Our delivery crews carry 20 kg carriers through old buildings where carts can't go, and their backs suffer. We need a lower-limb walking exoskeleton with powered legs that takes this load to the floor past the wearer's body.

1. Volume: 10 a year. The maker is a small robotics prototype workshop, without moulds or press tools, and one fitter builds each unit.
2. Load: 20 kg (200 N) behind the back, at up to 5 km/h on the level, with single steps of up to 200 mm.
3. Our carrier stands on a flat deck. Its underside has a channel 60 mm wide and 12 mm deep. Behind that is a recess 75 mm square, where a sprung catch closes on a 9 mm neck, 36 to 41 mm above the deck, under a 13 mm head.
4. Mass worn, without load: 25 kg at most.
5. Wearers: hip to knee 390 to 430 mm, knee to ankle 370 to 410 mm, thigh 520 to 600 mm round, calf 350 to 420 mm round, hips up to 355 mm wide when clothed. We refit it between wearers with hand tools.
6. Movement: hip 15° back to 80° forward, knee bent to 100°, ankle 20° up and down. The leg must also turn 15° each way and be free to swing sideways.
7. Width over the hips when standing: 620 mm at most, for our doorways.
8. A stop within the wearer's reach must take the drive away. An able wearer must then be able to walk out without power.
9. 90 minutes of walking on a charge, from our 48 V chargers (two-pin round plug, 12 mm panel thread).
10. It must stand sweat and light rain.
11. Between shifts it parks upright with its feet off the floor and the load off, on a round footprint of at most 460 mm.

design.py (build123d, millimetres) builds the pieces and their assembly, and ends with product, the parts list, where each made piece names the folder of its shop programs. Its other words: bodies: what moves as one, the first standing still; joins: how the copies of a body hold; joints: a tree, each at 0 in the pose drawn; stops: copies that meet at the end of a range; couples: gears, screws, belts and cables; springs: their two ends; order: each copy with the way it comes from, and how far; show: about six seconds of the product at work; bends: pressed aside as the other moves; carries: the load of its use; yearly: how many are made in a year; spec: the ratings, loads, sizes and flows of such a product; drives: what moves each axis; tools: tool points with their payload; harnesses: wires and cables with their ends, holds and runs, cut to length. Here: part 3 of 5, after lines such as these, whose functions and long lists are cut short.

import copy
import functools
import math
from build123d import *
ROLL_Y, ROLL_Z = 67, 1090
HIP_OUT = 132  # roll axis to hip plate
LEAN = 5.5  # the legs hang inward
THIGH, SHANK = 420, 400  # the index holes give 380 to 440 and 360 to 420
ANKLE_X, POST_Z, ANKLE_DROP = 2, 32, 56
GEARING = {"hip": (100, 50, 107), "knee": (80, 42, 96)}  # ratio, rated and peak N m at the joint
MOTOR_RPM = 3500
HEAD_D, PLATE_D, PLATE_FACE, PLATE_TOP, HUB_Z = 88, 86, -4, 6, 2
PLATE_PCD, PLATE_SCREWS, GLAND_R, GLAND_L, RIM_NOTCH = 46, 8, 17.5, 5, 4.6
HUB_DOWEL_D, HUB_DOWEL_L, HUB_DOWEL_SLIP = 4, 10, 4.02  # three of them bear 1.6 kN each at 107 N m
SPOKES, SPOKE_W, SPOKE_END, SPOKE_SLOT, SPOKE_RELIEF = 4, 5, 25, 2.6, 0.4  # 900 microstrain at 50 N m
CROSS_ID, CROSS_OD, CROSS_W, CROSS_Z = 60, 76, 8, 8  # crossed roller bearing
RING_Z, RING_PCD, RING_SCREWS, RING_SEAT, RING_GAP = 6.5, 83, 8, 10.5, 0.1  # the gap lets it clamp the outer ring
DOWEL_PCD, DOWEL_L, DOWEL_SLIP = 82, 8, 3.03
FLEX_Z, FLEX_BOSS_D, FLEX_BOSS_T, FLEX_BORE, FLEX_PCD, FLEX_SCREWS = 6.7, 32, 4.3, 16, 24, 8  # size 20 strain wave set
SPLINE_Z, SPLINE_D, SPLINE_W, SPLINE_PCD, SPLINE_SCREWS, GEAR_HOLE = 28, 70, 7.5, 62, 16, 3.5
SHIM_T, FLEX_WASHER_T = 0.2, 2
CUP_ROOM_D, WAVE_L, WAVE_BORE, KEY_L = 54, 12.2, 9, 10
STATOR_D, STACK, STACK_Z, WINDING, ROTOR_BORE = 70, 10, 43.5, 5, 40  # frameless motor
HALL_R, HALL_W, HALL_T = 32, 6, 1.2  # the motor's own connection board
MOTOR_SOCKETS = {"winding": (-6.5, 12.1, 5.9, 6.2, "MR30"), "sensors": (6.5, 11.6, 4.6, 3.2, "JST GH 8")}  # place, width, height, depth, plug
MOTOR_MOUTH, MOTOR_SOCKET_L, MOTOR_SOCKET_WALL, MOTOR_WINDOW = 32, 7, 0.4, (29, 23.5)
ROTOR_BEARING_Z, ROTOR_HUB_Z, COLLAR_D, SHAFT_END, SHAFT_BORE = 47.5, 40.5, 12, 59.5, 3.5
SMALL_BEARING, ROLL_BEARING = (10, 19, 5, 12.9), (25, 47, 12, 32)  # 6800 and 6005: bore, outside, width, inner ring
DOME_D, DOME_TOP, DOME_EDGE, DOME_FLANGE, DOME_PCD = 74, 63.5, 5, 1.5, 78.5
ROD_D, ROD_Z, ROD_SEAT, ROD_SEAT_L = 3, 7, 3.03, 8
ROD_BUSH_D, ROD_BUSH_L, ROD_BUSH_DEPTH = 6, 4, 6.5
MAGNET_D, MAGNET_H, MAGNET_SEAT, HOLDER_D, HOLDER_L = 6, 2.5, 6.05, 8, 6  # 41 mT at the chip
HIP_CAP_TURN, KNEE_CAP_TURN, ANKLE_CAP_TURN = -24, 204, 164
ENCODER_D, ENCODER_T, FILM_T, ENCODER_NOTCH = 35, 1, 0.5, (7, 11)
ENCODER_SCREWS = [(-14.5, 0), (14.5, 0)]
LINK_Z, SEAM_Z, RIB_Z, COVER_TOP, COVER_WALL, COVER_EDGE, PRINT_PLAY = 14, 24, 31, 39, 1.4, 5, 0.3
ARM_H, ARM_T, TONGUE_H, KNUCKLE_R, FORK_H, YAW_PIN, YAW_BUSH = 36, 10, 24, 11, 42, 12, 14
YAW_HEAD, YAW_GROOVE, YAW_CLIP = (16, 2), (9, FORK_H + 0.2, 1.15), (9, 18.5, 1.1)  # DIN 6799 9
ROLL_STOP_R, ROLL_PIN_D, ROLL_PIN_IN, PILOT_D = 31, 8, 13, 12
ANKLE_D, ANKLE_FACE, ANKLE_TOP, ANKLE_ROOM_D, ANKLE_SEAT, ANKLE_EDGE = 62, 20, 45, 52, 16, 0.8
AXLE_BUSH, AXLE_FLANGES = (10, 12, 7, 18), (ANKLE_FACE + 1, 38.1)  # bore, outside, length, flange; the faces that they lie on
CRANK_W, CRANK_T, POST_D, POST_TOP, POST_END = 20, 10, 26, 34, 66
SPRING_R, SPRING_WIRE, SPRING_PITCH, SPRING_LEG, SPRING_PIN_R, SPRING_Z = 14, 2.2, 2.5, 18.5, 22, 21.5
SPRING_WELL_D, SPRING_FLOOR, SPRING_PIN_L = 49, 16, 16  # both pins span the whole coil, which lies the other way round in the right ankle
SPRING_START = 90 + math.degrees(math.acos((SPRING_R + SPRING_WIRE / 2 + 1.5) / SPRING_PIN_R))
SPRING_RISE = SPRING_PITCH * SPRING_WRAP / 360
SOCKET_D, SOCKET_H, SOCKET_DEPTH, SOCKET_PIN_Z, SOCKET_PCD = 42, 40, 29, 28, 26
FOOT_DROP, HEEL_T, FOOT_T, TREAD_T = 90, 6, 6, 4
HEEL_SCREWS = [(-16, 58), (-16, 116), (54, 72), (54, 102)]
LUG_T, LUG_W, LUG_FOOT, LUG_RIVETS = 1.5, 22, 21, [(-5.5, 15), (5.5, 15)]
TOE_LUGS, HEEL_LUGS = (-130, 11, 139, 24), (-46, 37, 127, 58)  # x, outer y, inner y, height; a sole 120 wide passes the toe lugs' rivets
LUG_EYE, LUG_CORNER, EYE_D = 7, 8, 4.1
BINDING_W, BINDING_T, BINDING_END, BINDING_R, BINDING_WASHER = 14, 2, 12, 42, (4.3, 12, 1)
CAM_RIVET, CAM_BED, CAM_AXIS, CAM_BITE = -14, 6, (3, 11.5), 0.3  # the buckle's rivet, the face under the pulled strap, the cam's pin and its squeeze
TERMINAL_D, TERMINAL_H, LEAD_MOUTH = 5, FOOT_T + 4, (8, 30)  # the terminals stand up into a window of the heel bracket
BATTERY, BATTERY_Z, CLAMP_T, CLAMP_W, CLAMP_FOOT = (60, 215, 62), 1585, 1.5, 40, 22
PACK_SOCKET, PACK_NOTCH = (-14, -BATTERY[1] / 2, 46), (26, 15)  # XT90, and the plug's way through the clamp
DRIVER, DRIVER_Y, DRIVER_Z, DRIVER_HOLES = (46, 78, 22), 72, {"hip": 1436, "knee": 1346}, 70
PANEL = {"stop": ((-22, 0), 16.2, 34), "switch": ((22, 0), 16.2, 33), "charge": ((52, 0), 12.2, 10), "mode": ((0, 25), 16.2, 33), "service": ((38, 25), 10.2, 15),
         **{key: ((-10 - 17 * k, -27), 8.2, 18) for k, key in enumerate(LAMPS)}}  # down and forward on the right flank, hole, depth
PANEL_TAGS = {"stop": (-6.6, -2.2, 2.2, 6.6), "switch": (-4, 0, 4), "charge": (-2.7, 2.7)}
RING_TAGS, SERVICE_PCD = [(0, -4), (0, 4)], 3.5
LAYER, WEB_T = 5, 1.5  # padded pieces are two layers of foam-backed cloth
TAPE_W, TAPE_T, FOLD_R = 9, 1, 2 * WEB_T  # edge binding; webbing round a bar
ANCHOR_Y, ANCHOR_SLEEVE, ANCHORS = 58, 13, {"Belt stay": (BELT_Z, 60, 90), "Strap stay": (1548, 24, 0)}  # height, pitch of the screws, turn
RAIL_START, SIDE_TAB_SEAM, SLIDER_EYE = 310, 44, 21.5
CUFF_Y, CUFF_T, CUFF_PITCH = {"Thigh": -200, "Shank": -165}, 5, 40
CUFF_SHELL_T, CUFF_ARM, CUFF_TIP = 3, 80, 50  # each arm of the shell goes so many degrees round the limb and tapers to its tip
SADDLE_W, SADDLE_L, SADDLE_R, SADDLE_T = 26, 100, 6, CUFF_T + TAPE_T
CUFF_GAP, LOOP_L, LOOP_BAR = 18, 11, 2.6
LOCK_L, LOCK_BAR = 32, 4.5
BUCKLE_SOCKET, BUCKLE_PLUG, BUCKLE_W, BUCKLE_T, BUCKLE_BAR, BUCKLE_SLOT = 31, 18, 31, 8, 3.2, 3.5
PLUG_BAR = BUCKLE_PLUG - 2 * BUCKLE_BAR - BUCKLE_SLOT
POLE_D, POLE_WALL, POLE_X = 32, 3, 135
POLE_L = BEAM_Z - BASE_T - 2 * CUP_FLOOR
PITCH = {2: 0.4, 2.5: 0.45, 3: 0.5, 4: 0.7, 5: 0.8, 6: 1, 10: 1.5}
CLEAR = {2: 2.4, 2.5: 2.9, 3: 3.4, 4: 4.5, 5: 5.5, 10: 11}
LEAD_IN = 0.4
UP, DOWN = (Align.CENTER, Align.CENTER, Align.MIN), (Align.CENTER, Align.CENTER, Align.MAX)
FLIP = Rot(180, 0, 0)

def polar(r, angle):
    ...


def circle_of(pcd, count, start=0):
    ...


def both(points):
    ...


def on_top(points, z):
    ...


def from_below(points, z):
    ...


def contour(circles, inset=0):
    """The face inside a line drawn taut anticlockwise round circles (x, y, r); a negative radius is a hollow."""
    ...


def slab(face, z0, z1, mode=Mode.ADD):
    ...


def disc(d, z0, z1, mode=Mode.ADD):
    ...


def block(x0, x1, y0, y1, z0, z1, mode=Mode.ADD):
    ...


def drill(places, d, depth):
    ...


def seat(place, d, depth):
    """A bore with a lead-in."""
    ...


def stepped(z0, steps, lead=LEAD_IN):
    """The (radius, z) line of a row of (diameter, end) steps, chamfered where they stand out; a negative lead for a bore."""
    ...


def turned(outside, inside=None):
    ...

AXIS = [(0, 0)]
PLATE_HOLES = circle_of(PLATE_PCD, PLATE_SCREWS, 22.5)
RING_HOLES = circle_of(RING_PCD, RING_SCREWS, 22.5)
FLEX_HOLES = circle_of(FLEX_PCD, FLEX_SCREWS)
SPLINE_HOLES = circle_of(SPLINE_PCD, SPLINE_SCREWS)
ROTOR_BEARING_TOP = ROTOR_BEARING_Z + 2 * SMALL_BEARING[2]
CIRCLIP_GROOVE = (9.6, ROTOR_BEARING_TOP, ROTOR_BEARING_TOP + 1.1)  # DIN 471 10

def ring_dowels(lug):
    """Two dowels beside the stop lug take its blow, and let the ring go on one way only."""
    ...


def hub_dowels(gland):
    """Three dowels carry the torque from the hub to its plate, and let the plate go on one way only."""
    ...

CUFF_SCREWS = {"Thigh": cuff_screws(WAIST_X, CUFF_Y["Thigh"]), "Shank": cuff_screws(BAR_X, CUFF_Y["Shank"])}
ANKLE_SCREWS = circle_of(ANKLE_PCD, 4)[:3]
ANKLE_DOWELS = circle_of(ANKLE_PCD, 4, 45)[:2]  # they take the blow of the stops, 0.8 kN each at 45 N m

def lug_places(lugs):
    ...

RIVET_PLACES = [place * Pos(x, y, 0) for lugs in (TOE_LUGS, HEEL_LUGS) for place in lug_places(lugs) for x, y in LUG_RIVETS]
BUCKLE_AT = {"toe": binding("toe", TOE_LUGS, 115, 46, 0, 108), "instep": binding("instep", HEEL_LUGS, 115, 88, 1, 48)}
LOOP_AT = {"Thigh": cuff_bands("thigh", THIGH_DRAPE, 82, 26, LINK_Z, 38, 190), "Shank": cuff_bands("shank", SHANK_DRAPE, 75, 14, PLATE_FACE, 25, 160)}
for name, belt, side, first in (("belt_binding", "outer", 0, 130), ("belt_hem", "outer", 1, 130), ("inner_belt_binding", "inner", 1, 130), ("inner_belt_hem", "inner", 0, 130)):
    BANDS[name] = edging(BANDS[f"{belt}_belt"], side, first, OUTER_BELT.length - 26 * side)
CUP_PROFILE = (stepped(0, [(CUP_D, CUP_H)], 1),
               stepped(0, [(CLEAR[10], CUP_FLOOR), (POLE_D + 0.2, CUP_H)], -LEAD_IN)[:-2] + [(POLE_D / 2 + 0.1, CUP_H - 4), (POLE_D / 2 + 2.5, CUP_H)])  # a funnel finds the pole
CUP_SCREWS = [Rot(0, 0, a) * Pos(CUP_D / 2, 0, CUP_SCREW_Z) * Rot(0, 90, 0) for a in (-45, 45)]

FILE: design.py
def make_stand_pole():
    with BuildPart() as pole:
        disc(POLE_D, 0, POLE_L)
        Hole(POLE_D / 2 - POLE_WALL)
    return pole.part


def make_pole_socket():
    with BuildPart() as cup:
        turned(*CUP_PROFILE)
        drill(CUP_SCREWS, 5, 8)
    return cup.part


def make_pelvis_socket():  # the pole socket, painted
    return make_pole_socket()


# ---------------------------------------------------------------- bought parts

def make_screw(kind, d, length):
    with BuildPart() as screw:
        disc(d, -length, 0)
        chamfer(screw.edges().sort_by(Axis.Z)[0], 0.12 * d)
        if kind == "ISO10642":
            top = 0
            Cone(d / 2, 1.12 * d, 0.62 * d, align=DOWN)
        else:
            head, top, edge = {"ISO4762": ({2: 3.8, 2.5: 4.5}.get(d, 1.5 * d + 1), d, 0.1 * d), "ISO7380": (1.9 * d, 0.55 * d, 0.48 * d),
                               "ISO7045": (2 * d, 0.8 * d, 0.4 * d), "TAPPING": (1.9 * d, 0.8 * d, 0.4 * d)}[kind]
            disc(head, 0, top)
            fillet(screw.edges().sort_by(Axis.Z)[-1], edge)
        with BuildSketch(Plane.XY.offset(top)):
            if kind in ("ISO7045", "TAPPING"):
                Rectangle(d, d / 4)
                Rectangle(d / 4, d)
            else:
                RegularPolygon((0.46 if kind == "ISO4762" else 0.36) * d, 6)
        extrude(amount=-0.42 * d, mode=Mode.SUBTRACT)
    return screw.part


def make_sleeve(bore, d, length):
    with BuildPart() as sleeve:
        disc(d, 0, length)
        if bore:
            Hole(bore / 2)
        if length > 4:
            chamfer(sleeve.edges().filter_by(GeomType.CIRCLE), 0.25)
    return sleeve.part


def make_set_screw(d, length):
    with BuildPart() as screw:
        disc(d, -length, 0)
        chamfer(screw.edges().sort_by(Axis.Z)[0], 0.12 * d)
        with BuildSketch():
            RegularPolygon(0.29 * d, 6)
        extrude(amount=-2, mode=Mode.SUBTRACT)
    return screw.part


def make_insert(d, length):
    with BuildPart() as insert:
        disc(d + 1, -length, 0)
        Hole(d / 2)
    return insert.part


def make_inner_ring(size):
    return make_sleeve(size[0], size[3], size[2])


def make_outer_ring(size):
    bore, d, width, inner = size
    with BuildPart() as ring:
        disc(d, 0, width)
        chamfer(ring.edges().filter_by(GeomType.CIRCLE), 0.3)
        Hole((d + bore - inner) / 2)
        disc(d - 1, 0.4, width - 0.4)  # rolling parts between their seals
        Hole(inner / 2 + 0.05)
    return ring.part


def make_flanged_bush(bore, d, length, flange):
    with BuildPart() as bush:
        disc(d, 1 - length, 0)
        chamfer(bush.edges().sort_by(Axis.Z)[0], LEAD_IN)
        disc(flange, 0, 1)
        Hole(bore / 2 + 0.02)
    return bush.part


def make_yaw_pin():
    (head_d, head_t), (groove_d, grip, groove_w), d = YAW_HEAD, YAW_GROOVE, YAW_PIN - 0.02
    with BuildPart() as pin:
        disc(d, -grip - 4, -grip - groove_w)
        disc(groove_d, -grip - groove_w, -grip)
        disc(d, -grip, 0)
        disc(head_d, 0, head_t)
        chamfer([pin.edges().sort_by(Axis.Z)[k] for k in (0, -1)], 0.6)
    return pin.part


def make_circular_spline():
    with BuildPart() as ring:
        disc(SPLINE_D, 0, SPLINE_W)
        chamfer(ring.edges().filter_by(GeomType.CIRCLE), 0.5)
        Hole(25.45)
        drill(on_top(SPLINE_HOLES, SPLINE_W), GEAR_HOLE, SPLINE_W)
    return ring.part


def make_flexspline():
    low, boss = FLEX_Z - SPLINE_Z, FLEX_BOSS_D / 2
    with BuildPart() as cup:
        turned([(boss, low), (boss, low + 0.3), (22.8, low + 0.3), (24.9, low + 2.4), (24.9, -0.6), (25.2, 0), (25.2, SPLINE_W)],
               [(FLEX_BORE / 2, low), (FLEX_BORE / 2, low + FLEX_BOSS_T), (boss, low + FLEX_BOSS_T), (boss, low + 0.9), (22.5, low + 0.9), (24.3, low + 2.7), (24.3, SPLINE_W)])
        drill(from_below(FLEX_HOLES, low), GEAR_HOLE, FLEX_BOSS_T)
    return cup.part


def make_wave_generator():
    with BuildPart() as plug:
        disc(48.3, 0, SPLINE_W - 0.3)
        with BuildSketch(Plane.XY.offset(SPLINE_W)):  # gap between the races of its thin bearing
            Circle(22.2)
            Circle(19.4, mode=Mode.SUBTRACT)
        extrude(amount=-2, mode=Mode.SUBTRACT)
        disc(20.9, 0, WAVE_L)
        seat(Pos(0, 0, WAVE_L), WAVE_BORE, WAVE_L)
        block(-1.5, 1.5, 0, WAVE_BORE / 2 + 1.4, 0, WAVE_L, Mode.SUBTRACT)
    return plug.part


MOTOR_SOCKET_Z = STACK + WINDING + MOTOR_SOCKET_WALL


def make_motor_stator():
    wall = MOTOR_SOCKET_WALL
    with BuildPart() as stator:
        disc(STATOR_D - 4, -WINDING, STACK + WINDING)
        Hole(26.8)
        chamfer(stator.edges().filter_by(GeomType.CIRCLE), 1.5)
        disc(STATOR_D, 0, STACK)
        Hole(25.5)
        with BuildSketch(Plane.XY.offset(STACK + WINDING)):  # board of the three Hall sensors and the winding's thermistor
            Circle(HALL_R)
            Circle(HALL_R - HALL_W, mode=Mode.SUBTRACT)
            Rectangle(STATOR_D, STATOR_D, align=(Align.CENTER, Align.MIN), mode=Mode.SUBTRACT)
        extrude(amount=HALL_T)
        for x, wide, high, deep, _ in MOTOR_SOCKETS.values():
            block(x - wide / 2 - wall, x + wide / 2 + wall, -MOTOR_MOUTH, MOTOR_SOCKET_L - MOTOR_MOUTH, MOTOR_SOCKET_Z - wall, MOTOR_SOCKET_Z + high + wall)
            block(x - wide / 2, x + wide / 2, -MOTOR_MOUTH, deep - MOTOR_MOUTH, MOTOR_SOCKET_Z, MOTOR_SOCKET_Z + high, Mode.SUBTRACT)
    return stator.part


def make_key():
    with BuildPart() as key:
        with BuildSketch():
            SlotOverall(KEY_L - 0.1, 3)
        extrude(amount=3)
    return key.part


def make_clip(groove, d, t):
    with BuildPart() as clip:
        disc(d, 0, t)
        Hole(groove / 2)
        block(-0.42 * groove, 0.42 * groove, -d, 0, 0, t, Mode.SUBTRACT)
    return clip.part


def make_rotor_circlip():
    inner, lug = CIRCLIP_GROOVE[0] / 2, 3.1
    with BuildPart() as ring:
        with BuildSketch():
            with Locations((0, 0.4)):
                Circle(inner + 1.4)
            with Locations(*both([(2.7, -6)])):
                Rectangle(3, 6)
            Circle(inner + lug, mode=Mode.INTERSECT)
            Circle(inner, mode=Mode.SUBTRACT)
            Rectangle(2.4, 2 * inner, align=(Align.CENTER, Align.MAX), mode=Mode.SUBTRACT)
            with Locations(*both([(2.7, -5.8)])):
                Circle(0.75, mode=Mode.SUBTRACT)
        extrude(amount=1)
    return ring.part


def make_torque_gauge():  # a foil with two grids on each spoke
    with BuildPart() as gauge:
        with BuildSketch():
            Circle(GLAND_R + 1.2)
            with PolarLocations(SPOKE_END / 2, SPOKES, 45):
                Rectangle(SPOKE_END, SPOKE_W - 0.2)
            Circle(GLAND_R - 1.2, mode=Mode.SUBTRACT)
        extrude(amount=0.3)
        with Locations((0, GLAND_R)):
            Cylinder(1, PLATE_TOP - HUB_Z, align=DOWN)
    return gauge.part


def make_gauge_gland():
    with BuildPart() as gland:
        disc(5, -GLAND_L, 0)
        with BuildSketch():
            RegularPolygon(4, 6)
        extrude(amount=3)
        disc(5.5, 3, 5)
    return gland.part


def make_rivet(d, grip):
    head, high = round(1.74 * d, 1), 0.6 * d
    with BuildPart() as rivet:
        disc(d, -grip, 0)
        disc(head, 0, high)
        disc(head, -grip - high, -grip)
        fillet(rivet.edges().group_by(Axis.Z)[0] + rivet.edges().group_by(Axis.Z)[-1], high - 0.1)
    return rivet.part


def make_sole_sensor(way):
    with BuildPart() as film:
        with BuildSketch():
            with Locations(way[0]):
                Circle(13)
            for a, b in zip(way, way[1:]):
                add(contour([(*a, 3.5), (*b, 3.5)]))
        extrude(amount=-0.4)
        with Locations(way[-1]):
            Cylinder(TERMINAL_D / 2, TERMINAL_H, align=UP)
    return film.part


def make_strap_adjuster():
    """A three-bar slide with an eye at its side for the chest strap; its outer bars pinch the shoulder webbing, so that it stays where it is set."""
    half, bar = LOCK_L / 2, FOLD_R - WEB_T
    with BuildPart() as slide:
        for side in (-1, 1):
            block(-half, half, side * 13, side * 16, 0, 2 * FOLD_R)
        fillet(slide.edges().filter_by(Axis.Y), 1.2)
        block(-LOCK_BAR / 2, LOCK_BAR / 2, -13, 13, 0, FOLD_R)
        for side in (-1, 1):
            block(side * (half - LOCK_BAR), side * half, -13, 13, WEB_T - CAM_BITE, WEB_T + FOLD_R)
            block(side * 13, side * half, -16, -SLIDER_EYE - 2, FOLD_R - 1.7, FOLD_R + 1.7)
        with Locations((0, -SLIDER_EYE, FOLD_R)):
            Cylinder(bar, 26, rotation=(0, 90, 0))
    return slide.part


def make_ladder_lock():
    half, level = LOCK_L / 2, (WEB_T, 2 * FOLD_R - WEB_T)
    with BuildPart() as lock:
        for side in (-1, 1):
            block(-half, half, side * 13, side * 16, 0, 2 * FOLD_R + 2.5)
        fillet(lock.edges().filter_by(Axis.Y), 1.5)
        block(-half, LOCK_BAR - half, -13, 13, *level)
        block(-LOCK_BAR / 2, LOCK_BAR / 2, -13, 13, *level)
        block(half - LOCK_BAR - 2, half - 2, -13, 13, 2 * FOLD_R - CAM_BITE, 2 * FOLD_R + 2.5)  # this lip bites the tail
    return lock.part


def make_strap_loop(width):
    with BuildPart() as loop:
        with BuildSketch():
            RectangleRounded(LOOP_L + LOOP_BAR, width + 3 + 2 * LOOP_BAR, 1.5 + LOOP_BAR)
            RectangleRounded(LOOP_L - LOOP_BAR, width + 3, 1.5, mode=Mode.SUBTRACT)
        extrude(amount=LOOP_BAR / 2, both=True)
        fillet(loop.edges().filter_by(Plane.XY), 0.45 * LOOP_BAR)
    return loop.part


def make_binding_buckle():
    (x, z), inside = CAM_AXIS, BINDING_W / 2 + 0.5
    with BuildPart() as frame:
        cheek = contour([(CAM_RIVET - 7, BINDING_T + 1.5, 1.5), (x + 5.5, BINDING_T + 1.5, 1.5), (x, z, 4)])
        extrude(Plane.XZ * cheek, amount=inside + LUG_T, both=True)
        block(CAM_RIVET - 9, x + 8, -inside, inside, BINDING_T + LUG_T, z + 5, Mode.SUBTRACT)
        block(x - 4, x + 4, -inside, inside, CAM_BED - LUG_T, CAM_BED)
        with Locations((x, 0, z)):
            Cylinder(1.25, 2 * inside, rotation=(90, 0, 0))
        drill(on_top([(CAM_RIVET, 0)], BINDING_T + LUG_T), EYE_D, LUG_T)
    return frame.part


def make_buckle_cam():
    x, z = CAM_AXIS
    with BuildPart() as cam:
        with BuildSketch(Plane.XZ):
            add(contour([(x, z, z - CAM_BED - BINDING_T + CAM_BITE), (x - 19, z + 1.5, 1)]))
            with Locations((x, z)):
                Circle(1.3, mode=Mode.SUBTRACT)
        extrude(amount=BINDING_W / 2, both=True)
    return cam.part


def buckle_half(side):
    """The socket (side -1) or the plug of the chest's side-release buckle."""
    end, prongs = BUCKLE_PLUG if side > 0 else BUCKLE_SOCKET, 21.4
    with BuildPart() as half:
        with BuildSketch():
            with Locations((side * (end + 0.1) / 2, 0)):
                RectangleRounded(end - 0.1, BUCKLE_W, 3)
            with Locations((-13.4, -19.2), (-13.4, 19.2)):  # bays where fingers reach the prongs
                Ellipse(6.9, 8.4, mode=Mode.SUBTRACT)
        extrude(amount=BUCKLE_T)
        if side < 0:
            block(0, -prongs - 1, -13, 13, 1.4, BUCKLE_T - 1.4, Mode.SUBTRACT)
            block(-6, 1 - prongs, -16, 16, 1.4, BUCKLE_T - 1.4, Mode.SUBTRACT)
        else:
            for hand in (-1, 1):
                prong = [(3, 10), (3, 12.8), (-6.2, 12.8), (-6.2, 15.5), (-14, 14.5), (-prongs, 7.5), (-prongs, 5.3), (-14, 10)]
                slab(Face(Wire.make_polygon([(x, hand * y) for x, y in prong])), 1.6, BUCKLE_T - 1.6)
            block(1, 4 - prongs, -1.8, 1.8, 1.6, BUCKLE_T - 1.6)
        bar = PLUG_BAR if side > 0 else end - BUCKLE_BAR
        block(side * (bar - BUCKLE_SLOT), side * end, -13, 13, 0, BUCKLE_T, Mode.SUBTRACT)
        block(side * bar, side * (bar + BUCKLE_BAR), -13, 13, WEB_T, 2 * FOLD_R - WEB_T)  # the webbing goes round this bar
        if side > 0:
            block(end - BUCKLE_BAR, end, -13, 13, 2 * FOLD_R - CAM_BITE, BUCKLE_T)  # this lip bites the tail
    return half.part


def make_battery():
    with BuildPart() as pack:
        Box(*BATTERY, align=UP)
        fillet(pack.edges(), 4)
        with Locations(PACK_SOCKET):
            Box(21.4, 3, 10.4, mode=Mode.SUBTRACT)
    return pack.part


DRIVER_SOCKETS = {"supply": (-10, 22, 10.6, 5.6, "XT30"), "bus in": (12, 12, 6.6, 4.6, "JST GH 4"), "bus out": (12, 23, 6.6, 4.6, "JST GH 4"), "gauge": (12, -4, 7.9, 4.6, "JST GH 5"),
                  "hall": (-10, -8, 11.6, 4.6, "JST GH 8"), "motor": (-10, -22, 12.1, 5.9, "MR30"), "encoder": (12, -22, 10.4, 4.6, "JST GH 7")}


def make_servo_driver():
    wide, long, high = DRIVER
    with BuildPart() as driver:
        Box(wide, long, 3, align=UP)
        Box(wide, long - 18, high, align=UP)
        for x, y, a, b, _ in DRIVER_SOCKETS.values():
            block(x - a / 2, x + a / 2, y - b / 2, y + b / 2, high - 6.5, high, Mode.SUBTRACT)
        drill(on_top([(0, -DRIVER_HOLES / 2), (0, DRIVER_HOLES / 2)], 3), CLEAR[3], 3)
    return driver.part


SHEET_PANEL = 2


def solder_tags(key, root):
    for x in PANEL_TAGS[key]:
        block(x - 0.25, x + 0.25, -1.4, 1.4, -PANEL[key][2], root)


def make_stop_body():
    with BuildPart() as body:
        turned(stepped(-9.5, [(16, 0), (20, 5)]))
        disc(13.4, 0, 5, Mode.SUBTRACT)
    return body.part


def make_stop_head():
    with BuildPart() as head:
        disc(30, 13, 27)
        fillet(head.edges().sort_by(Axis.Z)[-1], 7)
        fillet(head.edges().sort_by(Axis.Z)[0], 1.5)
        disc(13.1, 4.2, 13)
    return head.part


def make_stop_contacts():
    with BuildPart() as contacts:
        block(-10, 10, -10, 10, -15.5, -9.5)
        fillet(contacts.edges().filter_by(Axis.Z), 2)
        block(-8.9, 8.9, -8.6, 8.6, -28, -15.5)
        solder_tags("stop", -28)
    return contacts.part


def make_stop_nut():
    with BuildPart() as nut:
        with BuildSketch(Plane.XY.offset(-SHEET_PANEL)):
            Circle(10)
            Circle(8, mode=Mode.SUBTRACT)
            with PolarLocations(10, 12):
                Circle(1, mode=Mode.SUBTRACT)
        extrude(amount=-4)
    return nut.part


def make_main_switch():
    with BuildPart() as switch:
        turned(stepped(-26, [(14, -15), (16, 0), (18, 2), (12, 2.3)], 1))
        solder_tags("switch", -26)
    return switch.part


def make_mode_button():
    switch = make_main_switch()
    with BuildPart() as button:
        add(switch)
        with BuildSketch(Plane.XY.offset(2)):  # its light ring
            Circle(7.2)
            Circle(6.2, mode=Mode.SUBTRACT)
        extrude(amount=-0.25, mode=Mode.SUBTRACT)
        for x, y in RING_TAGS:
            block(x - 0.25, x + 0.25, y - 1.4, y + 1.4, -PANEL["mode"][2], -26)
    return button.part


def make_charge_lamp():
    with BuildPart() as bezel:
        turned(stepped(-PANEL["low"][2], [(8, 0), (10, 1.5)]))
        disc(5, -2, 1.5, Mode.SUBTRACT)
    return bezel.part


def make_lamp_lens():
    with BuildPart() as lens:
        disc(5, -2, 2.5)
        fillet(lens.edges().sort_by(Axis.Z)[-1], 0.9)
    return lens.part


SERVICE_PINS = circle_of(SERVICE_PCD, 4, 45)


def make_service_socket():  # M8, A-coded, IEC 61076-2-104
    with BuildPart() as shell:
        turned(stepped(-12, [(10, 0), (13, 3)]))
        Hole(4)
    return shell.part


def make_service_insert():
    with BuildPart() as insert:
        disc(7.94, -12, -4)
        disc(5.4, -4, 2.5)
        block(-0.45, 0.45, 2.35, 3, -4, 2.5, Mode.SUBTRACT)  # keyway of the coding
        drill(on_top(SERVICE_PINS, 2.5), 1.46, 15)
    return insert.part


def make_service_contacts():
    with BuildPart() as contacts:
        with Locations(*on_top(SERVICE_PINS, -PANEL["service"][2])):
            Cylinder(0.7, 17.2, align=UP)
        drill(on_top(SERVICE_PINS, 2.2), 1.04, 7)
        drill(from_below(SERVICE_PINS, -PANEL["service"][2]), 1.04, 2.2)
    return contacts.part


def make_charge_socket():
    with BuildPart() as shell:
        turned(stepped(-6.5, [(12, -2), (15, 0), (12, 9.5)]))
        Hole(4.8)
    return shell.part


def make_socket_insert():
    with BuildPart() as insert:
        disc(9.6, -6.5, 1)
        drill([Pos(x, 0, 1) for x in PANEL_TAGS["charge"]], 1, 7.5)
    return insert.part


def make_socket_pins():
    with BuildPart() as pins:
        with Locations(*[(x, 0, -PANEL["charge"][2]) for x in PANEL_TAGS["charge"]]):
            Cylinder(0.5, 17.5, align=UP)
    return pins.part


def make_panel_nut(thread, across, t):
    """A thin nut in front of the panel, or with a negative thickness behind it."""
    with BuildPart() as nut:
        with BuildSketch(Plane.XY.offset(math.copysign(SHEET_PANEL, t))):
            RegularPolygon(across / 2, 6, major_radius=False)
            Circle(thread / 2, mode=Mode.SUBTRACT)
        extrude(amount=t)
    return nut.part

# ---------------------------------------------------------------- pieces, their places, joins and order

BLUE, SATIN_BLUE, WHITE, CLOTH, WEBBING = "#0d2a86 paint", "#10409f paint", "#f1f3f6 paint", "#1d1c1c fabric", "#111112 fabric"
STRONG, PLAIN, SHEET, ALLOY = "aluminium 7075-T6", "aluminium 6061-T6", "aluminium 5052-H32", "aluminium"
STAINLESS, TURNING = "stainless steel 304", "stainless steel 303"
MADE = {
    "Stand base": (STAINLESS, "stainless steel"), "Stand pole": (STAINLESS, "stainless steel"), "Pole socket": (PLAIN, ALLOY), "Pelvis socket": (PLAIN, SATIN_BLUE),
    "Pelvis beam": (PLAIN, ALLOY), "Spine rib": (STRONG, ALLOY), "Spine plate": (SHEET, ALLOY), "Battery clamp": (SHEET, ALLOY), "Shelf plate": (SHEET, ALLOY),
    "Upper shell": ("PA12", BLUE), "Lower shell": ("PA12", BLUE), "Pod": ("PA12", BLUE), "Shelf cover": ("PA12", BLUE), "Shelf keel": ("PA12", BLUE), "Latch block": ("PA12", BLUE),
    "Power board": ("FR4", "green"), "Controller board": ("FR4", "green"), "Encoder board": ("FR4", "green"), "Ankle board": ("FR4", "green"), "Board film": ("PET", "white plastic"),
    "Back pad": ("fabric", CLOTH), "Pad binding": ("fabric", WEBBING), "Side cushion": ("fabric", WEBBING), "Spine cushion": ("fabric", WEBBING),
    "Inner belt lining": ("fabric", WEBBING), "Outer belt lining": ("fabric", WEBBING),
    "Inner belt": ("fabric", CLOTH), "Outer belt": ("fabric", CLOTH), "Belt webbing": ("fabric", WEBBING), "Belt binding": ("fabric", WEBBING), "Chest webbing": ("fabric", WEBBING),
    **{name: ("fabric", WEBBING) for name in ("Sacral cushion", "Sacral filler", "Stay flap", "Belt tab", "Belt hem", "Inner belt binding", "Inner belt hem", "Lifter tab", "Shoulder tail", "Chest tab")},
    **{f"{limb} {name}": ("fabric", WEBBING) for limb in ("Thigh", "Shank") for name in ("tab", "lining", "underlap", "tail loop tape")},
    **{f"{place} {face} tape": ("fabric", WEBBING) for place in ("Belt", "Thigh", "Shank") for face in ("hook", "loop")}, **{name: (SHEET, "black paint") for name in ANCHORS},
    "Loom comb": ("PA12", "black paint"), "Spring lever": (STAINLESS, "stainless steel"), "Hip spring": ("spring steel", "blackened steel"),
    "Battery pad": ("foam", "black rubber"), "Flexspline washer": (STAINLESS, "stainless steel"), "Grease shield": ("PET", "white plastic"), "Ankle cap": ("PA12", WHITE),
    "Roll housing": (STRONG, ALLOY), "Roll shaft": (STRONG, ALLOY), "Roll disc": (PLAIN, ALLOY),
    "Bearing ring": (STRONG, ALLOY), "Output hub": ("alloy steel 42CrMo4", "blackened steel"), "Motor cap": (PLAIN, SATIN_BLUE), "Rotor shaft": (TURNING, "stainless steel"),
    "Rotor hub": (STRONG, ALLOY), "Sensor rod": ("hardened shaft steel", "bright steel"), "Magnet holder": (PLAIN, ALLOY), "Hip cap": ("PA12", WHITE), "Joint cap": ("PA12", WHITE),
    "Bearing spacer": ("spring steel", "bright steel"), "Crest panel": (SHEET, ALLOY), "Vent screen": ("fabric", WEBBING),
    "Cuff saddle": (PLAIN, ALLOY), "Thigh shell": (STRONG, "black paint"), "Shank shell": (STRONG, "black paint"),
    "Ankle crank": (STRONG, SATIN_BLUE), "Ankle axle": (TURNING, "stainless steel"), "Ankle spring": ("spring steel", "blackened steel"), "Ankle socket": (STRONG, ALLOY),
    "Ankle pad": ("rubber NR", "black rubber"), "Toe lug": (STAINLESS, "stainless steel"), "Heel lug": (STAINLESS, "stainless steel")}
HANDED = {
    "Roll arm": (STRONG, ALLOY), "Hip arm": (STRONG, ALLOY), "Upper thigh link": (STRONG, SATIN_BLUE), "Lower thigh link": (STRONG, SATIN_BLUE),
    "Upper thigh cover": ("PA12", SATIN_BLUE), "Lower thigh cover": ("PA12", SATIN_BLUE), "Shank link": (STRONG, ALLOY),
    "Ankle plate": (STRONG, ALLOY), "Ankle housing": (PLAIN, SATIN_BLUE), "Heel bracket": (STRONG, ALLOY), "Foot plate": (STRONG, ALLOY), "Tread": ("rubber NR", "black rubber"), "Welt": ("rubber NR", "black rubber"),
    "Toe strap": ("fabric", WEBBING), "Heel strap": ("fabric", WEBBING), "Instep strap": ("fabric", WEBBING),
    "Thigh cuff": ("fabric", CLOTH), "Shank cuff": ("fabric", CLOTH), "Thigh strap": ("fabric", WEBBING), "Shank strap": ("fabric", WEBBING),
    **{name: ("fabric", WEBBING) for name in ("Toe buckle strap", "Instep buckle strap", "Side tab")},
    **{f"{limb} {edge} binding": ("fabric", WEBBING) for limb in ("Thigh", "Shank") for edge in ("top", "bottom")},
    "Shoulder strap": ("fabric", CLOTH), "Shoulder lining": ("fabric", WEBBING), "Shoulder webbing": ("fabric", WEBBING), "Side webbing": ("fabric", WEBBING)}
SCREWS = {
    "Base screw": ("ISO4762", 10, 30), "Socket screw M5x20": ("ISO4762", 5, 20), "Socket screw M5x16": ("ISO4762", 5, 16),
    "Flexspline screw": ("ISO4762", 3, 10), "Ring screw": ("ISO4762", 2.5, 8), "Motor cap screw": ("ISO4762", 2, 6),
    "Button screw M3x5": ("ISO7380", 3, 5), "Button screw M3x6": ("ISO7380", 3, 6), "Button screw M3x10": ("ISO7380", 3, 10), "Button screw M3x12": ("ISO7380", 3, 12),
    "Button screw M4x8": ("ISO7380", 4, 8), "Button screw M4x10": ("ISO7380", 4, 10), "Button screw M4x12": ("ISO7380", 4, 12), "Button screw M5x12": ("ISO7380", 5, 12),
    "Shank lock screw": ("ISO7380", 5, 20), "Thigh lock screw": ("ISO7380", 5, 25), "Button screw M5x14": ("ISO7380", 5, 14), "Button screw M5x16": ("ISO7380", 5, 16),
    "Disc screw": ("ISO10642", 4, 12), "Stay screw": ("ISO10642", 4, 20),
    "Pan screw M2x4": ("ISO7045", 2, 4), "Pan screw M2x5": ("ISO7045", 2, 5), "Pan screw M2x8": ("ISO7045", 2, 8), "Tapping screw": ("TAPPING", 2.9, 13)}


def thread(male, d, start, end, pitch=None):
    return {"male": male, "d": d, "pitch": pitch or PITCH[d], "from": list(start), "to": list(end)}


def unit(name, material, finish, grams, *threads):
    return {"bought": name, "material": material, "finish": finish, "grams": grams, **({"threads": list(threads)} if threads else {})}


GEAR = "strain wave reducer, high-torque cup component set 20, 100 to 1, 52 N m, 107 peak"
KNEE_GEAR = "strain wave reducer, high-torque cup component set 20, 80 to 1, 44 N m, 96 peak"
MOTOR = f"frameless torque motor 70 x 10, bore 40, 0.75 N m, Hall sensors, winding thermistor, MR30 and JST GH sockets, 48 V 7.2 A, {MOTOR_RPM} rpm"
STOP = "emergency stop button 16 mm, 30 mm head, twist release, 2 NC"
SWITCH = "panel push button 16 mm, latching, flush, 3 A"
INLET = "GX aviation connector, 12 mm panel socket, 2 pins, 125 V, 5 A"
MODE = "panel push button 16 mm, momentary, flush, 3 A, lit 5 V"
LAMP = "panel indicator lamp 8 mm, LED, 5 V DC, green"
SERVICE = "circular connector M8 A, 4 pins, panel, front mount, 30 V, 3 A"
BUCKLE = "side-release buckle 25 mm, acetal, black"
CAM_BUCKLE = "cam buckle for 14 mm strap, stainless"
CROSS = "slim crossed roller bearing 60 x 76 x 8, sealed, static 8.7 kN"
PIECES = {name: {"folder": name.lower().replace(" ", "_"), "material": material, "finish": finish}
          for name, (material, finish) in [*MADE.items(), *[(f"{hand} {name.lower()}", kind) for name, kind in HANDED.items() for hand in ("Left", "Right")]]}
PIECES |= {name: {"bought": f"{kind} {'' if kind == 'TAPPING' else 'M'}{d}x{length}", "finish": "zinc steel"} for name, (kind, d, length) in SCREWS.items()}
PIECES["Stay screw"]["finish"] = "blackened steel"
PIECES |= {name: {"bought": sold} for name, sold in {
    "Pole set screw": "ISO4026 M5x5", "Yaw set screw": "ISO4026 M4x6", "Shell insert": "INSERT M4x6", "Pod insert": "INSERT M5x8", "Washer M3": "ISO7089 M3", "Washer M5": "ISO7089 M5",
    "Shaft clip": "DIN6799 7", "Yaw clip": "DIN6799 9", "Spring pin": "ISO2338 3x16",
    "Lug rivet": f"RIVET 3x{LUG_T + FOOT_T}", "Binding rivet": "RIVET 4x4.5", "Strap rivet": "RIVET 4x6.5", "Small bearing inner ring": "BEARING 6800", "Small bearing outer ring": "BEARING 6800",
    "Roll bearing inner ring": "BEARING 6005", "Roll bearing outer ring": "BEARING 6005"}.items()}
PIECES |= {
    **{f"{joint}{name}".capitalize(): unit(sold, *kind) for joint, sold in (("", GEAR), ("knee ", KNEE_GEAR)) for name, kind in (
        ("circular spline", ("cast iron", "grey steel", 130)), ("flexspline", ("alloy steel", "bright steel", 56)), ("wave generator", ("bearing steel", "bright steel", 84)))},
    "Friction shim": unit("diamond-coated friction shim 32 x 16 x 0.2 for a size 20 flexspline", "spring steel", "nickel", 0.8),
    "Motor stator": unit(MOTOR, "laminated silicon steel and copper", "copper", 185), "Motor rotor": unit(MOTOR, "steel ring with neodymium magnets", "nickel", 72),
    "Output bearing inner ring": unit(CROSS, "bearing steel", "bright steel", 40), "Output bearing outer ring": unit(CROSS, "bearing steel", "bright steel", 54),
    "Shaft key": unit("parallel key DIN6885 A 3 x 3 x 10, steel C45", "steel C45", "bright steel", 0.7),
    "Angle magnet": unit("diametric magnet 6 x 2.5", "neodymium", "nickel", 0.5), "Rod bush": unit("sintered bronze bush 3 x 6 x 4", "sintered bronze", "bronze", 0.6),
    "Rotor circlip": unit("shaft circlip DIN 471 10 x 1, groove 9.6 x 1.1", "spring steel", "blackened steel", 0.43),
    "Torque gauge": unit("foil strain gauges on a ring carrier, full bridge 350 ohm", "polyimide", "orange plastic", 0.5),
    "Gauge gland": unit("miniature cable gland M5", "brass", "nickel", 1.5, thread(True, 5, (0, 0, 0), (0, 0, -GLAND_L))),
    "Yaw bush": unit("flanged composite bush 12 x 14 x 12, flange 20", "steel, bronze and PTFE", "grey steel", 4.9),
    **{name: unit(f"hardened dowel pin {d} m6 x {length}, steel, ISO 8734", "hardened steel, 60 HRC", "bright steel", grams)
       for name, d, length, grams in (("Ring dowel", 3, DOWEL_L, 0.44), ("Hub dowel", HUB_DOWEL_D, HUB_DOWEL_L, 0.99), ("Roll stop pin", ROLL_PIN_D, 20, 7.9), ("Ankle pin", 8, 40, 15.8))},
    "Yaw pin": unit("headed hinge pin 12 g6, grip 42, with a groove for an E-clip", "hardened steel, 50 HRC", "bright steel", 43),
    "Axle bush": unit("flanged composite bush 10 x 12 x 7, flange 18, bronze-backed", "bronze and PTFE", "bronze", 3),
    "Ankle bush": unit("wrapped composite bush 8 x 10 x 10", "steel, bronze and PTFE", "grey steel", 2.1),
    "Board spacer": unit("round spacer M3 x 5, bore 3.2, outside 6, nylon", "PA6", "white plastic", 0.2),
    "Pad sleeve": unit("aluminium round spacer M3 x 8, plain, outside 6", "aluminium", ALLOY, 0.44),
    "Stay sleeve": unit("aluminium round spacer M4 x 13, plain, outside 8", "aluminium", ALLOY, 1.2),
    "Binding washer": unit("large or penny washer ISO7093 M4, 12 x 1, zinc steel", "mild steel", "zinc steel", 0.8),
    "Pad washer": unit("heavy washer DIN 7349 M3, 9 x 1", "mild steel", "zinc steel", 0.44),
    "Ladder lock": unit("ladder lock buckle 25 mm, acetal", "acetal", "black plastic", 4), "Buckle cam": unit(CAM_BUCKLE, "stainless steel", "chrome", 8),
    "Strap adjuster": unit("chest strap slider 25 mm with a side eye, acetal", "acetal", "black plastic", 4), "Cuff loop": unit("strap loop 38 mm, acetal", "acetal", "black plastic", 3),
    "Small cuff loop": unit("strap loop 25 mm, acetal", "acetal", "black plastic", 2), "Binding buckle": unit(CAM_BUCKLE, "stainless steel", "chrome", 12),
    "Chest buckle socket": unit(BUCKLE, "acetal", "black plastic", 3.2), "Chest buckle plug": unit(BUCKLE, "acetal", "black plastic", 2.8),
    "Battery": unit("lithium-ion battery pack 13S2P, 48 V 6 Ah 290 Wh, 30 A, 60 A peak, XT90 socket, with protection board and thermistor", "lithium-ion cells", "dark grey plastic", 1400),
    "Servo driver": unit("brushless servo driver 48 V, 10 A, 20 A peak, CAN, torque-off, inputs for Hall sensors, motor thermistor, SSI absolute encoder (RS-422) and strain bridge", "aluminium", "black paint", 95),
    "Stop head": unit(STOP, "PA6", "red plastic", 6), "Socket insert": unit(INLET, "phenolic", "black plastic", 0.6), "Socket pins": unit(INLET, "brass", "brass", 0.2),
    "Stop body": unit(STOP, "PA6", "black plastic", 5, thread(True, 16, (0, 0, -0.5), (0, 0, -9.5), 1)), "Stop contacts": unit(STOP, "PA6", "grey plastic", 5),
    "Stop nut": unit(STOP, "PA6", "grey plastic", 1.5, thread(False, 16, (0, 0, -2), (0, 0, -6), 1)),
    "Main switch": unit(SWITCH, STAINLESS, "stainless steel", 16, thread(True, 16, (0, 0, 0), (0, 0, -15), 1)),
    "Switch nut": unit(SWITCH, "brass", "nickel", 2.4, thread(False, 16, (0, 0, -2), (0, 0, -5), 1)),
    "Charge socket": unit(INLET, "zinc", "nickel", 5.2, thread(True, 12, (0, 0, 0), (0, 0, 9.5), 1)),
    "Mode button": unit(MODE, STAINLESS, "stainless steel", 16, thread(True, 16, (0, 0, 0), (0, 0, -15), 1)),
    "Mode nut": unit(MODE, "brass", "nickel", 2.4, thread(False, 16, (0, 0, -2), (0, 0, -5), 1)),
    "Charge lamp": unit(LAMP, "brass", "nickel", 4.1, thread(True, 8, (0, 0, 0), (0, 0, -16), 0.75)), "Lamp lens": unit(LAMP, "PC", "green plastic", 0.06),
    "Lamp nut": unit(LAMP, "brass", "nickel", 0.6, thread(False, 8, (0, 0, -2), (0, 0, -4), 0.75)),
    "Service socket": unit(SERVICE, "brass", "nickel", 5, thread(True, 10, (0, 0, 0), (0, 0, -12), 0.75)), "Service insert": unit(SERVICE, "PA66", "black plastic", 0.7),
    "Service contacts": unit(SERVICE, "brass", "gold", 0.6), "Service nut": unit(SERVICE, "brass", "nickel", 1, thread(False, 10, (0, 0, -2), (0, 0, -4.5), 0.75)),
    "Socket nut": unit(INLET, "brass", "nickel", 1, thread(False, 12, (0, 0, 2), (0, 0, 4), 1)),
    **{f"{hand} {end} sensor": unit(f"film force sensor 1000 N, {hand.lower()} {end}", "PET", "green plastic", 2) for hand in ("Left", "Right") for end in ("heel", "toe")}}

PLACES, WHERE, BODIES = {}, {}, {"frame": []}
JOINS, JOINTS, STOPS, COUPLES, DRIVES, SPRINGS, BENDS, ORDER = [], [], [], [], [], [], [], []
HIP = Pos(0, -ROLL_Y, ROLL_Z) * Rot(LEAN, 0, 0) * Pos(0, -HIP_OUT, 0) * Rot(90, 0, 0)
KNEE = HIP * Pos(0, -THIGH)
ANKLE = KNEE * Pos(ANKLE_X, -SHANK)
FOOT = ANKLE * Pos(0, -FOOT_DROP, POST_Z) * Rot(-90, 0, 0)
X, Y, Z = Vector(1, 0, 0), Vector(0, 1, 0), Vector(0, 0, 1)


class Fitter:
    """Puts copies on a body, at places given in a frame of the left side; for the right side it reflects them."""

    def __init__(self, steps, body="frame", frame=Pos(), hand="Left"):
        self.steps, self.body, self.frame, self.hand = steps, body, frame, hand

    def on(self, body=None, frame=None):
        return Fitter(self.steps, f"{self.hand.lower()} {body}" if body else self.body, self.frame if frame is None else frame, self.hand)

    def bench(self):
        return Fitter([], self.body, self.frame, self.hand)

    def point(self, *at):
        x, y, z = (self.frame * Pos(*at)).position
        return [x, y if self.hand == "Left" else -y, z]

    def way(self, along):
        return list(Vector(self.point(*along)) - Vector(self.point(0, 0, 0)))

    def copy(self, piece, place):
        piece = piece if piece in PIECES else f"{self.hand} {piece.lower()}"
        plane = Plane(place)
        across = Vector(self.way(plane.x_dir)) * (1 if self.hand == "Left" else -1)
        PLACES.setdefault(piece, []).append(Plane(Vector(self.point(*plane.origin)), across, Vector(self.way(plane.z_dir))).location)
        name = f"{piece}-{len(PLACES[piece])}"
        WHERE[name] = PLACES[piece][-1]
        BODIES.setdefault(self.body, []).append(name)
        return name

    def step(self, names, way, travel):
        self.steps.append({"put": names, **({} if not self.steps else {"in_place": way} if isinstance(way, str) else {"from": self.way(way), "travel": travel})})

    def put(self, piece, place=Pos(), way=Z, travel=60, **joins):
        """One copy or a list of them; each further word names a join and the copy that it is made to."""
        names = [self.copy(piece, p) for p in (place if isinstance(place, list) else [place])]
        self.step(names, way, travel)
        JOINS.extend([name, other, how] for name in names for how, other in joins.items())
        return names if isinstance(place, list) else names[0]

    def screws(self, piece, places, travel=24):
        for way in dict.fromkeys(tuple(round(v, 6) for v in Plane(p).z_dir) for p in places):
            self.put(piece, [p for p in places if Plane(p).z_dir.dot(Vector(way)) > 0.9999], way, travel)

    def unit(self, pieces, place, way, travel):
        """The parts of a bought unit, which go in together."""
        names = [self.copy(piece, place) for piece in pieces]
        self.step(names, way, travel)
        return names

    def bearing(self, piece, place, way, turning, travel=40):
        """Both rings of a bearing; the inner one goes with another fitter's body."""
        outer, inner = self.copy(f"{piece} outer ring", place), Fitter([], turning.body, self.frame, self.hand).copy(f"{piece} inner ring", place)
        self.step([outer, inner], way, travel)
        return outer, inner

    def mount(self, name, bench, way, travel):
        self.steps.append({"group": name, "steps": bench.steps})
        self.step([f"@{name}"], way, travel)

    def hinge(self, name, moves, at, axis, span=None, stop=None, **more):
        """Its angle counts the same way on both legs."""
        name, sense = f"{self.hand.lower()} {name}", 1 if self.hand == "Left" else -1
        JOINTS.append({"name": name, "type": "hinge", "on": self.body, "moves": moves.body, "at": self.point(*at), "axis": self.way(axis * sense), **({"range": span} if span else {}), **more})
        STOPS.extend({"joint": name, "at": end, "between": stop} for end in (span if stop else ()))
        return name

def fit_encoder(fit, board, top):
    fit.put("Board film", top)
    name = fit.put(board, top * Pos(0, 0, FILM_T))
    fit.screws("Pan screw M2x4", [top * p for p in on_top(ENCODER_SCREWS, FILM_T + ENCODER_T)])
    return name


def fit_drive(fit, joint, link, output, stop, turn):
    """Gear, bearing, motor and encoder in the head of a thigh link."""
    title, at, (ratio, rated, peak) = f"{fit.hand.lower()} {joint}", lambda z: Pos(0, 0, z), GEARING[joint]
    gear = lambda name: (f"knee {name}" if joint == "knee" else name).capitalize()
    fit.put("Ring dowel", on_top(ring_dowels(stop), LINK_Z - DOWEL_L / 2), -Z, 20, press=link)
    fit.put(gear("circular spline"), at(SPLINE_Z))
    fit.screws("Button screw M3x12", on_top(SPLINE_HOLES, SPLINE_Z + SPLINE_W))

    out = fit.bench().on(output)
    hub = out.put("Output hub", Rot(0, 0, -90))
    out.put("Hub dowel", on_top(hub_dowels(0), PLATE_TOP - HUB_DOWEL_L), -Z, 20, press=hub)
    out.put("Torque gauge", at(PLATE_TOP) * Rot(0, 0, -90), glue=hub)
    out.put("Friction shim", at(FLEX_Z - SHIM_T))  # with it the eight screws hold 180 N m, without it 60
    flex = out.put(gear("flexspline"), at(SPLINE_Z))
    out.put("Flexspline washer", at(FLEX_Z + FLEX_BOSS_T))
    out.screws("Flexspline screw", on_top(FLEX_HOLES, FLEX_Z + FLEX_BOSS_T + FLEX_WASHER_T), 40)
    rod = out.put("Sensor rod", at(ROD_Z), glue=hub)
    outer, inner = out.on("thigh").bearing("Output bearing", at(CROSS_Z), -Z, out)
    JOINS.append([inner, hub, "press"])
    fit.mount(f"{title} output", out, -Z, 70)
    ring = fit.put("Bearing ring", Rot(0, 0, stop - 90), -Z)
    fit.screws("Ring screw", from_below(RING_HOLES, RING_SEAT))

    motor = fit.bench()
    cap = motor.put("Motor cap", Rot(0, 0, turn))
    stator = motor.put("Motor stator", at(STACK_Z) * Rot(0, 0, turn), -Z, glue=cap)
    spin = motor.bench().on(f"{joint} rotor")
    shaft = spin.put("Rotor shaft")
    spin.put("Rod bush", at(SHAFT_END - ROD_BUSH_DEPTH), press=shaft)
    bell = spin.put("Rotor hub", press=shaft)
    rotor = spin.put("Motor rotor", at(STACK_Z - 2), -Z, glue=bell)
    for k in (0, 1):  # pressed on by their inner rings; the outer ones are set in retaining compound
        outer, inner = spin.on("thigh").bearing("Small bearing", at(ROTOR_BEARING_Z + k * SMALL_BEARING[2]), Z, spin)
        JOINS.extend([[outer, cap, "glue"], [inner, shaft, "press"]])
    spin.put("Rotor circlip", at(ROTOR_BEARING_TOP + 0.05), travel=10, snap=shaft)
    motor.mount(f"{title} rotor", spin, -Z, 40)
    spin = motor.on(f"{joint} rotor")
    spin.put("Shaft key", Pos(0, WAVE_BORE / 2 - 1.8, SPLINE_Z + WAVE_L / 2) * Rot(-90, 0, 90), press=shaft)
    motor.steps[-1] = {"put": motor.steps[-1]["put"], "path": [spin.way(Y * 5), spin.way(Z * -30)]}
    motor.put("Grease shield", at(STACK_Z - WINDING), -Z, glue=stator)
    wave = spin.put(gear("wave generator"), at(SPLINE_Z), -Z)
    spin.put("Shaft clip", at(SPLINE_Z - 0.95), Y, snap=shaft)
    fit.mount(f"{title} motor", motor, Z, 50)
    fit.screws("Motor cap screw", on_top(circle_of(DOME_PCD, 4, 45 + turn), RIB_Z + DOME_FLANGE), 40)
    holder = fit.on(output).put("Magnet holder", at(DOME_TOP), glue=rod)
    fit.on(output).put("Angle magnet", at(DOME_TOP - MAGNET_H), glue=holder)
    top = at(DOME_TOP) * Rot(0, 0, turn)
    board = fit_encoder(fit, "Encoder board", top)

    COUPLES.append({"follows": f"{title} rotor", "drive": title, "ratio": -ratio, "between": [wave, flex], "unit": True})
    DRIVES.append({"joint": title, "by": [stator, rotor], "rated": rated, "peak": peak, "speed": 6 * MOTOR_RPM // ratio, "brake": False})
    return {"link": link, "ring": ring, "stator": stator, "board": board, "top": fit.frame * top, "spin": spin}


def fit_output(fit, drive):
    """The screw circle, centre screw and gland on an output plate."""
    fit.screws("Button screw M4x10", from_below(PLATE_HOLES, PLATE_FACE))
    fit.screws("Button screw M3x6", from_below(AXIS, PLATE_FACE))
    drive["gland"] = fit.put("Gauge gland", Pos(GLAND_R, 0, PLATE_FACE) * FLIP, -Z, 20)


def fit_cuff(fit, limb, face, screws, straps, loop):
    bench, holes = fit.bench(), CUFF_SCREWS[limb]
    shared = Pos(0, CUFF_Y[limb]) * Rot(0, 0, 0 if fit.hand == "Left" else 180) * Pos(0, -CUFF_Y[limb])  # the same pieces, turned over, serve the right leg
    cuff = bench.put(f"{limb} cuff")
    for edge, way in (("top", Y), ("bottom", -Y)):
        bench.put(f"{limb} {edge} binding", way=way, sew=cuff)
    bench.put(f"{limb} underlap", shared, Y, 150, sew=cuff)
    for y in straps:
        way, eye = Y * math.copysign(1, y), bench.bench()
        ring = eye.put(loop, Pos(0, y) * LOOP_AT[limb])
        JOINS.append([eye.put(f"{limb} tab", Pos(0, y) * shared, "threaded", sew=ring), cuff, "sew"])
        bench.mount(f"{fit.body} {'upper' if y > 0 else 'lower'} loop", eye, Plane(LOOP_AT[limb]).z_dir, 20)
        strap = bench.put(f"{limb} strap", Pos(0, y), "threaded", sew=cuff)
        for tape in ("loop", "tail loop", "hook"):
            bench.put(f"{limb} {tape} tape", Pos(0, y) * shared, way, 90, sew=strap)
    shell = bench.put(f"{limb} shell", shared, Y, 150, glue=cuff)
    bench.put(f"{limb} lining", shared, Y, 150, glue=shell)
    bench.put("Cuff saddle", Pos(*holes[1], face), travel=20, glue=shell)
    fit.mount(f"{fit.body} cuff", bench, -Z, 30)
    seats = from_below(holes, face - SADDLE_T - CUFF_SHELL_T)
    fit.put("Washer M5", seats, -Z, 20)
    for piece, place in zip(screws, seats):
        fit.screws(piece, [place * Pos(0, 0, 1)], 30)


def fit_foot(fit):
    plate = fit.put("Foot plate")
    angles = {lugs: fit.put(piece, lug_places(lugs)) for piece, lugs in (("Toe lug", TOE_LUGS), ("Heel lug", HEEL_LUGS))}
    fit.screws("Lug rivet", [p * Pos(0, 0, LUG_T) for p in RIVET_PLACES])
    fit.put("Heel bracket")
    fit.screws("Button screw M4x10", from_below(HEEL_SCREWS, -FOOT_T))
    socket = fit.put("Ankle socket", Pos(0, 0, HEEL_T))
    fit.screws("Button screw M5x12", from_below(circle_of(SOCKET_PCD, 3, 90), 0))
    pad = fit.put("Ankle pad", Pos(0, 0, HEEL_T + SOCKET_H - SOCKET_DEPTH), glue=socket)
    sensors = [fit.put(f"{end} sensor", Pos(0, 0, -FOOT_T), -Z, glue=plate) for end in ("heel", "toe")]
    fit.put("Welt", way=-Z, glue=plate)
    fit.put("Tread", way=-Z, glue=plate)
    straps = {name: fit.put(f"{name} strap", way="threaded") for name in ("toe buckle", "heel", "instep buckle")}  # bent over by hand

    def rivet(piece, place, held):
        """A wide washer keeps the cloth from pulling over the head."""
        fit.put("Binding washer", place, Plane(place).z_dir, 15)
        name = fit.put(piece, place * Pos(0, 0, BINDING_WASHER[2]), Plane(place).z_dir, 15)
        JOINS.extend([name, other, "stake"] for other in held)

    for name, piece, lugs, under in (("toe", "Binding rivet", TOE_LUGS, []), ("instep", "Strap rivet", HEEL_LUGS, [straps["heel"]])):
        outer, inner = (place * Pos(0, -(1 + len(under)) * BINDING_T, lugs[3] - LUG_EYE) * Rot(90, 0, 0) for place in lug_places(lugs))
        place, short = BUCKLE_AT[name], straps[f"{name} buckle"]
        rivet(piece, outer, [angles[lugs][0], *under, short])
        buckle, _ = fit.unit(("Binding buckle", "Buckle cam"), place * Rot(0, 0, 180 * (fit.hand == "Right")), Plane(place).z_dir, 20)
        rivet("Binding rivet", place * Pos(CAM_RIVET, 0, 0) * FLIP, [buckle, short])
        long = fit.put(f"{name} strap", way="threaded")
        rivet(piece, inner, [angles[lugs][1], *under, long])
    return {"socket": socket, "pad": pad, "sensors": sensors, "sole": plate}


def fit_ankle(fit):
    plate = fit.put("Ankle plate")
    fit.put("Spring pin", Pos(0, SPRING_PIN_R, POST_Z - CRANK_T / 2 - SPRING_PIN_L - 0.2), press=plate)
    fit.put("Ring dowel", on_top(ANKLE_DOWELS, ANKLE_FACE - DOWEL_L / 2), travel=20, press=plate)
    swing = fit.bench().on("ankle")
    crank = swing.put("Ankle crank", Pos(0, 0, POST_Z))
    for side in (-1, 1):
        swing.put("Ankle bush", Pos(side * 1.5, -ANKLE_DROP, POST_Z) * Rot(0, side * 90, 0), X * side, 20, press=crank)
    swing.put("Spring pin", Pos(0, -SPRING_PIN_R, SPRING_FLOOR + 0.3), -Z, press=crank)
    axle = swing.put("Ankle axle", way=-Z, press=crank)
    swing.put("Angle magnet", Pos(0, 0, ANKLE_TOP - MAGNET_H), glue=axle)
    fit.put("Axle bush", Pos(0, 0, AXLE_FLANGES[0]), press=plate)  # 70 N m in roll press them with 50 MPa
    spring = fit.put("Ankle spring", Pos(0, 0, SPRING_Z) * Rot(0, 0, 0 if fit.hand == "Left" else 180))
    fit.mount(f"{swing.body} crank", swing, Z, 30)
    lid = fit.bench()
    cup = lid.put("Ankle housing")
    lid.put("Axle bush", Pos(0, 0, AXLE_FLANGES[1]) * FLIP, -Z, press=cup)
    fit.mount(f"{swing.body} housing", lid, Z, 40)
    fit.screws("Ring screw", from_below(ANKLE_SCREWS, ANKLE_SEAT))
    top = Pos(0, 0, ANKLE_TOP) * Rot(0, 0, ANKLE_CAP_TURN)
    board = fit_encoder(fit, "Ankle board", top)

    sole = fit.bench().on("foot", FOOT)
    foot = fit_foot(sole)
    fit.mount(sole.body, sole, -Y, 30)
    fit.on("foot").put("Ankle pin", Pos(-20, -ANKLE_DROP, POST_Z) * Rot(0, 90, 0), X, 50, press=foot["socket"])
    climb = SPRING_RISE if fit.hand == "Left" else -SPRING_RISE
    tips = [Vector(*polar(SPRING_R, side * SPRING_START), SPRING_Z - side * climb / 2) + Vector(*polar(SPRING_LEG, side * (SPRING_START - 90))) for side in (1, -1)]
    SPRINGS.append({"copy": spring, "from": [fit.body, fit.point(*tips[0])], "to": [swing.body, fit.point(*tips[1])]})
    BENDS.append([foot["pad"], crank])
    return {**foot, "plate": plate, "crank": crank, "cup": cup, "board": board, "top": fit.frame * top}
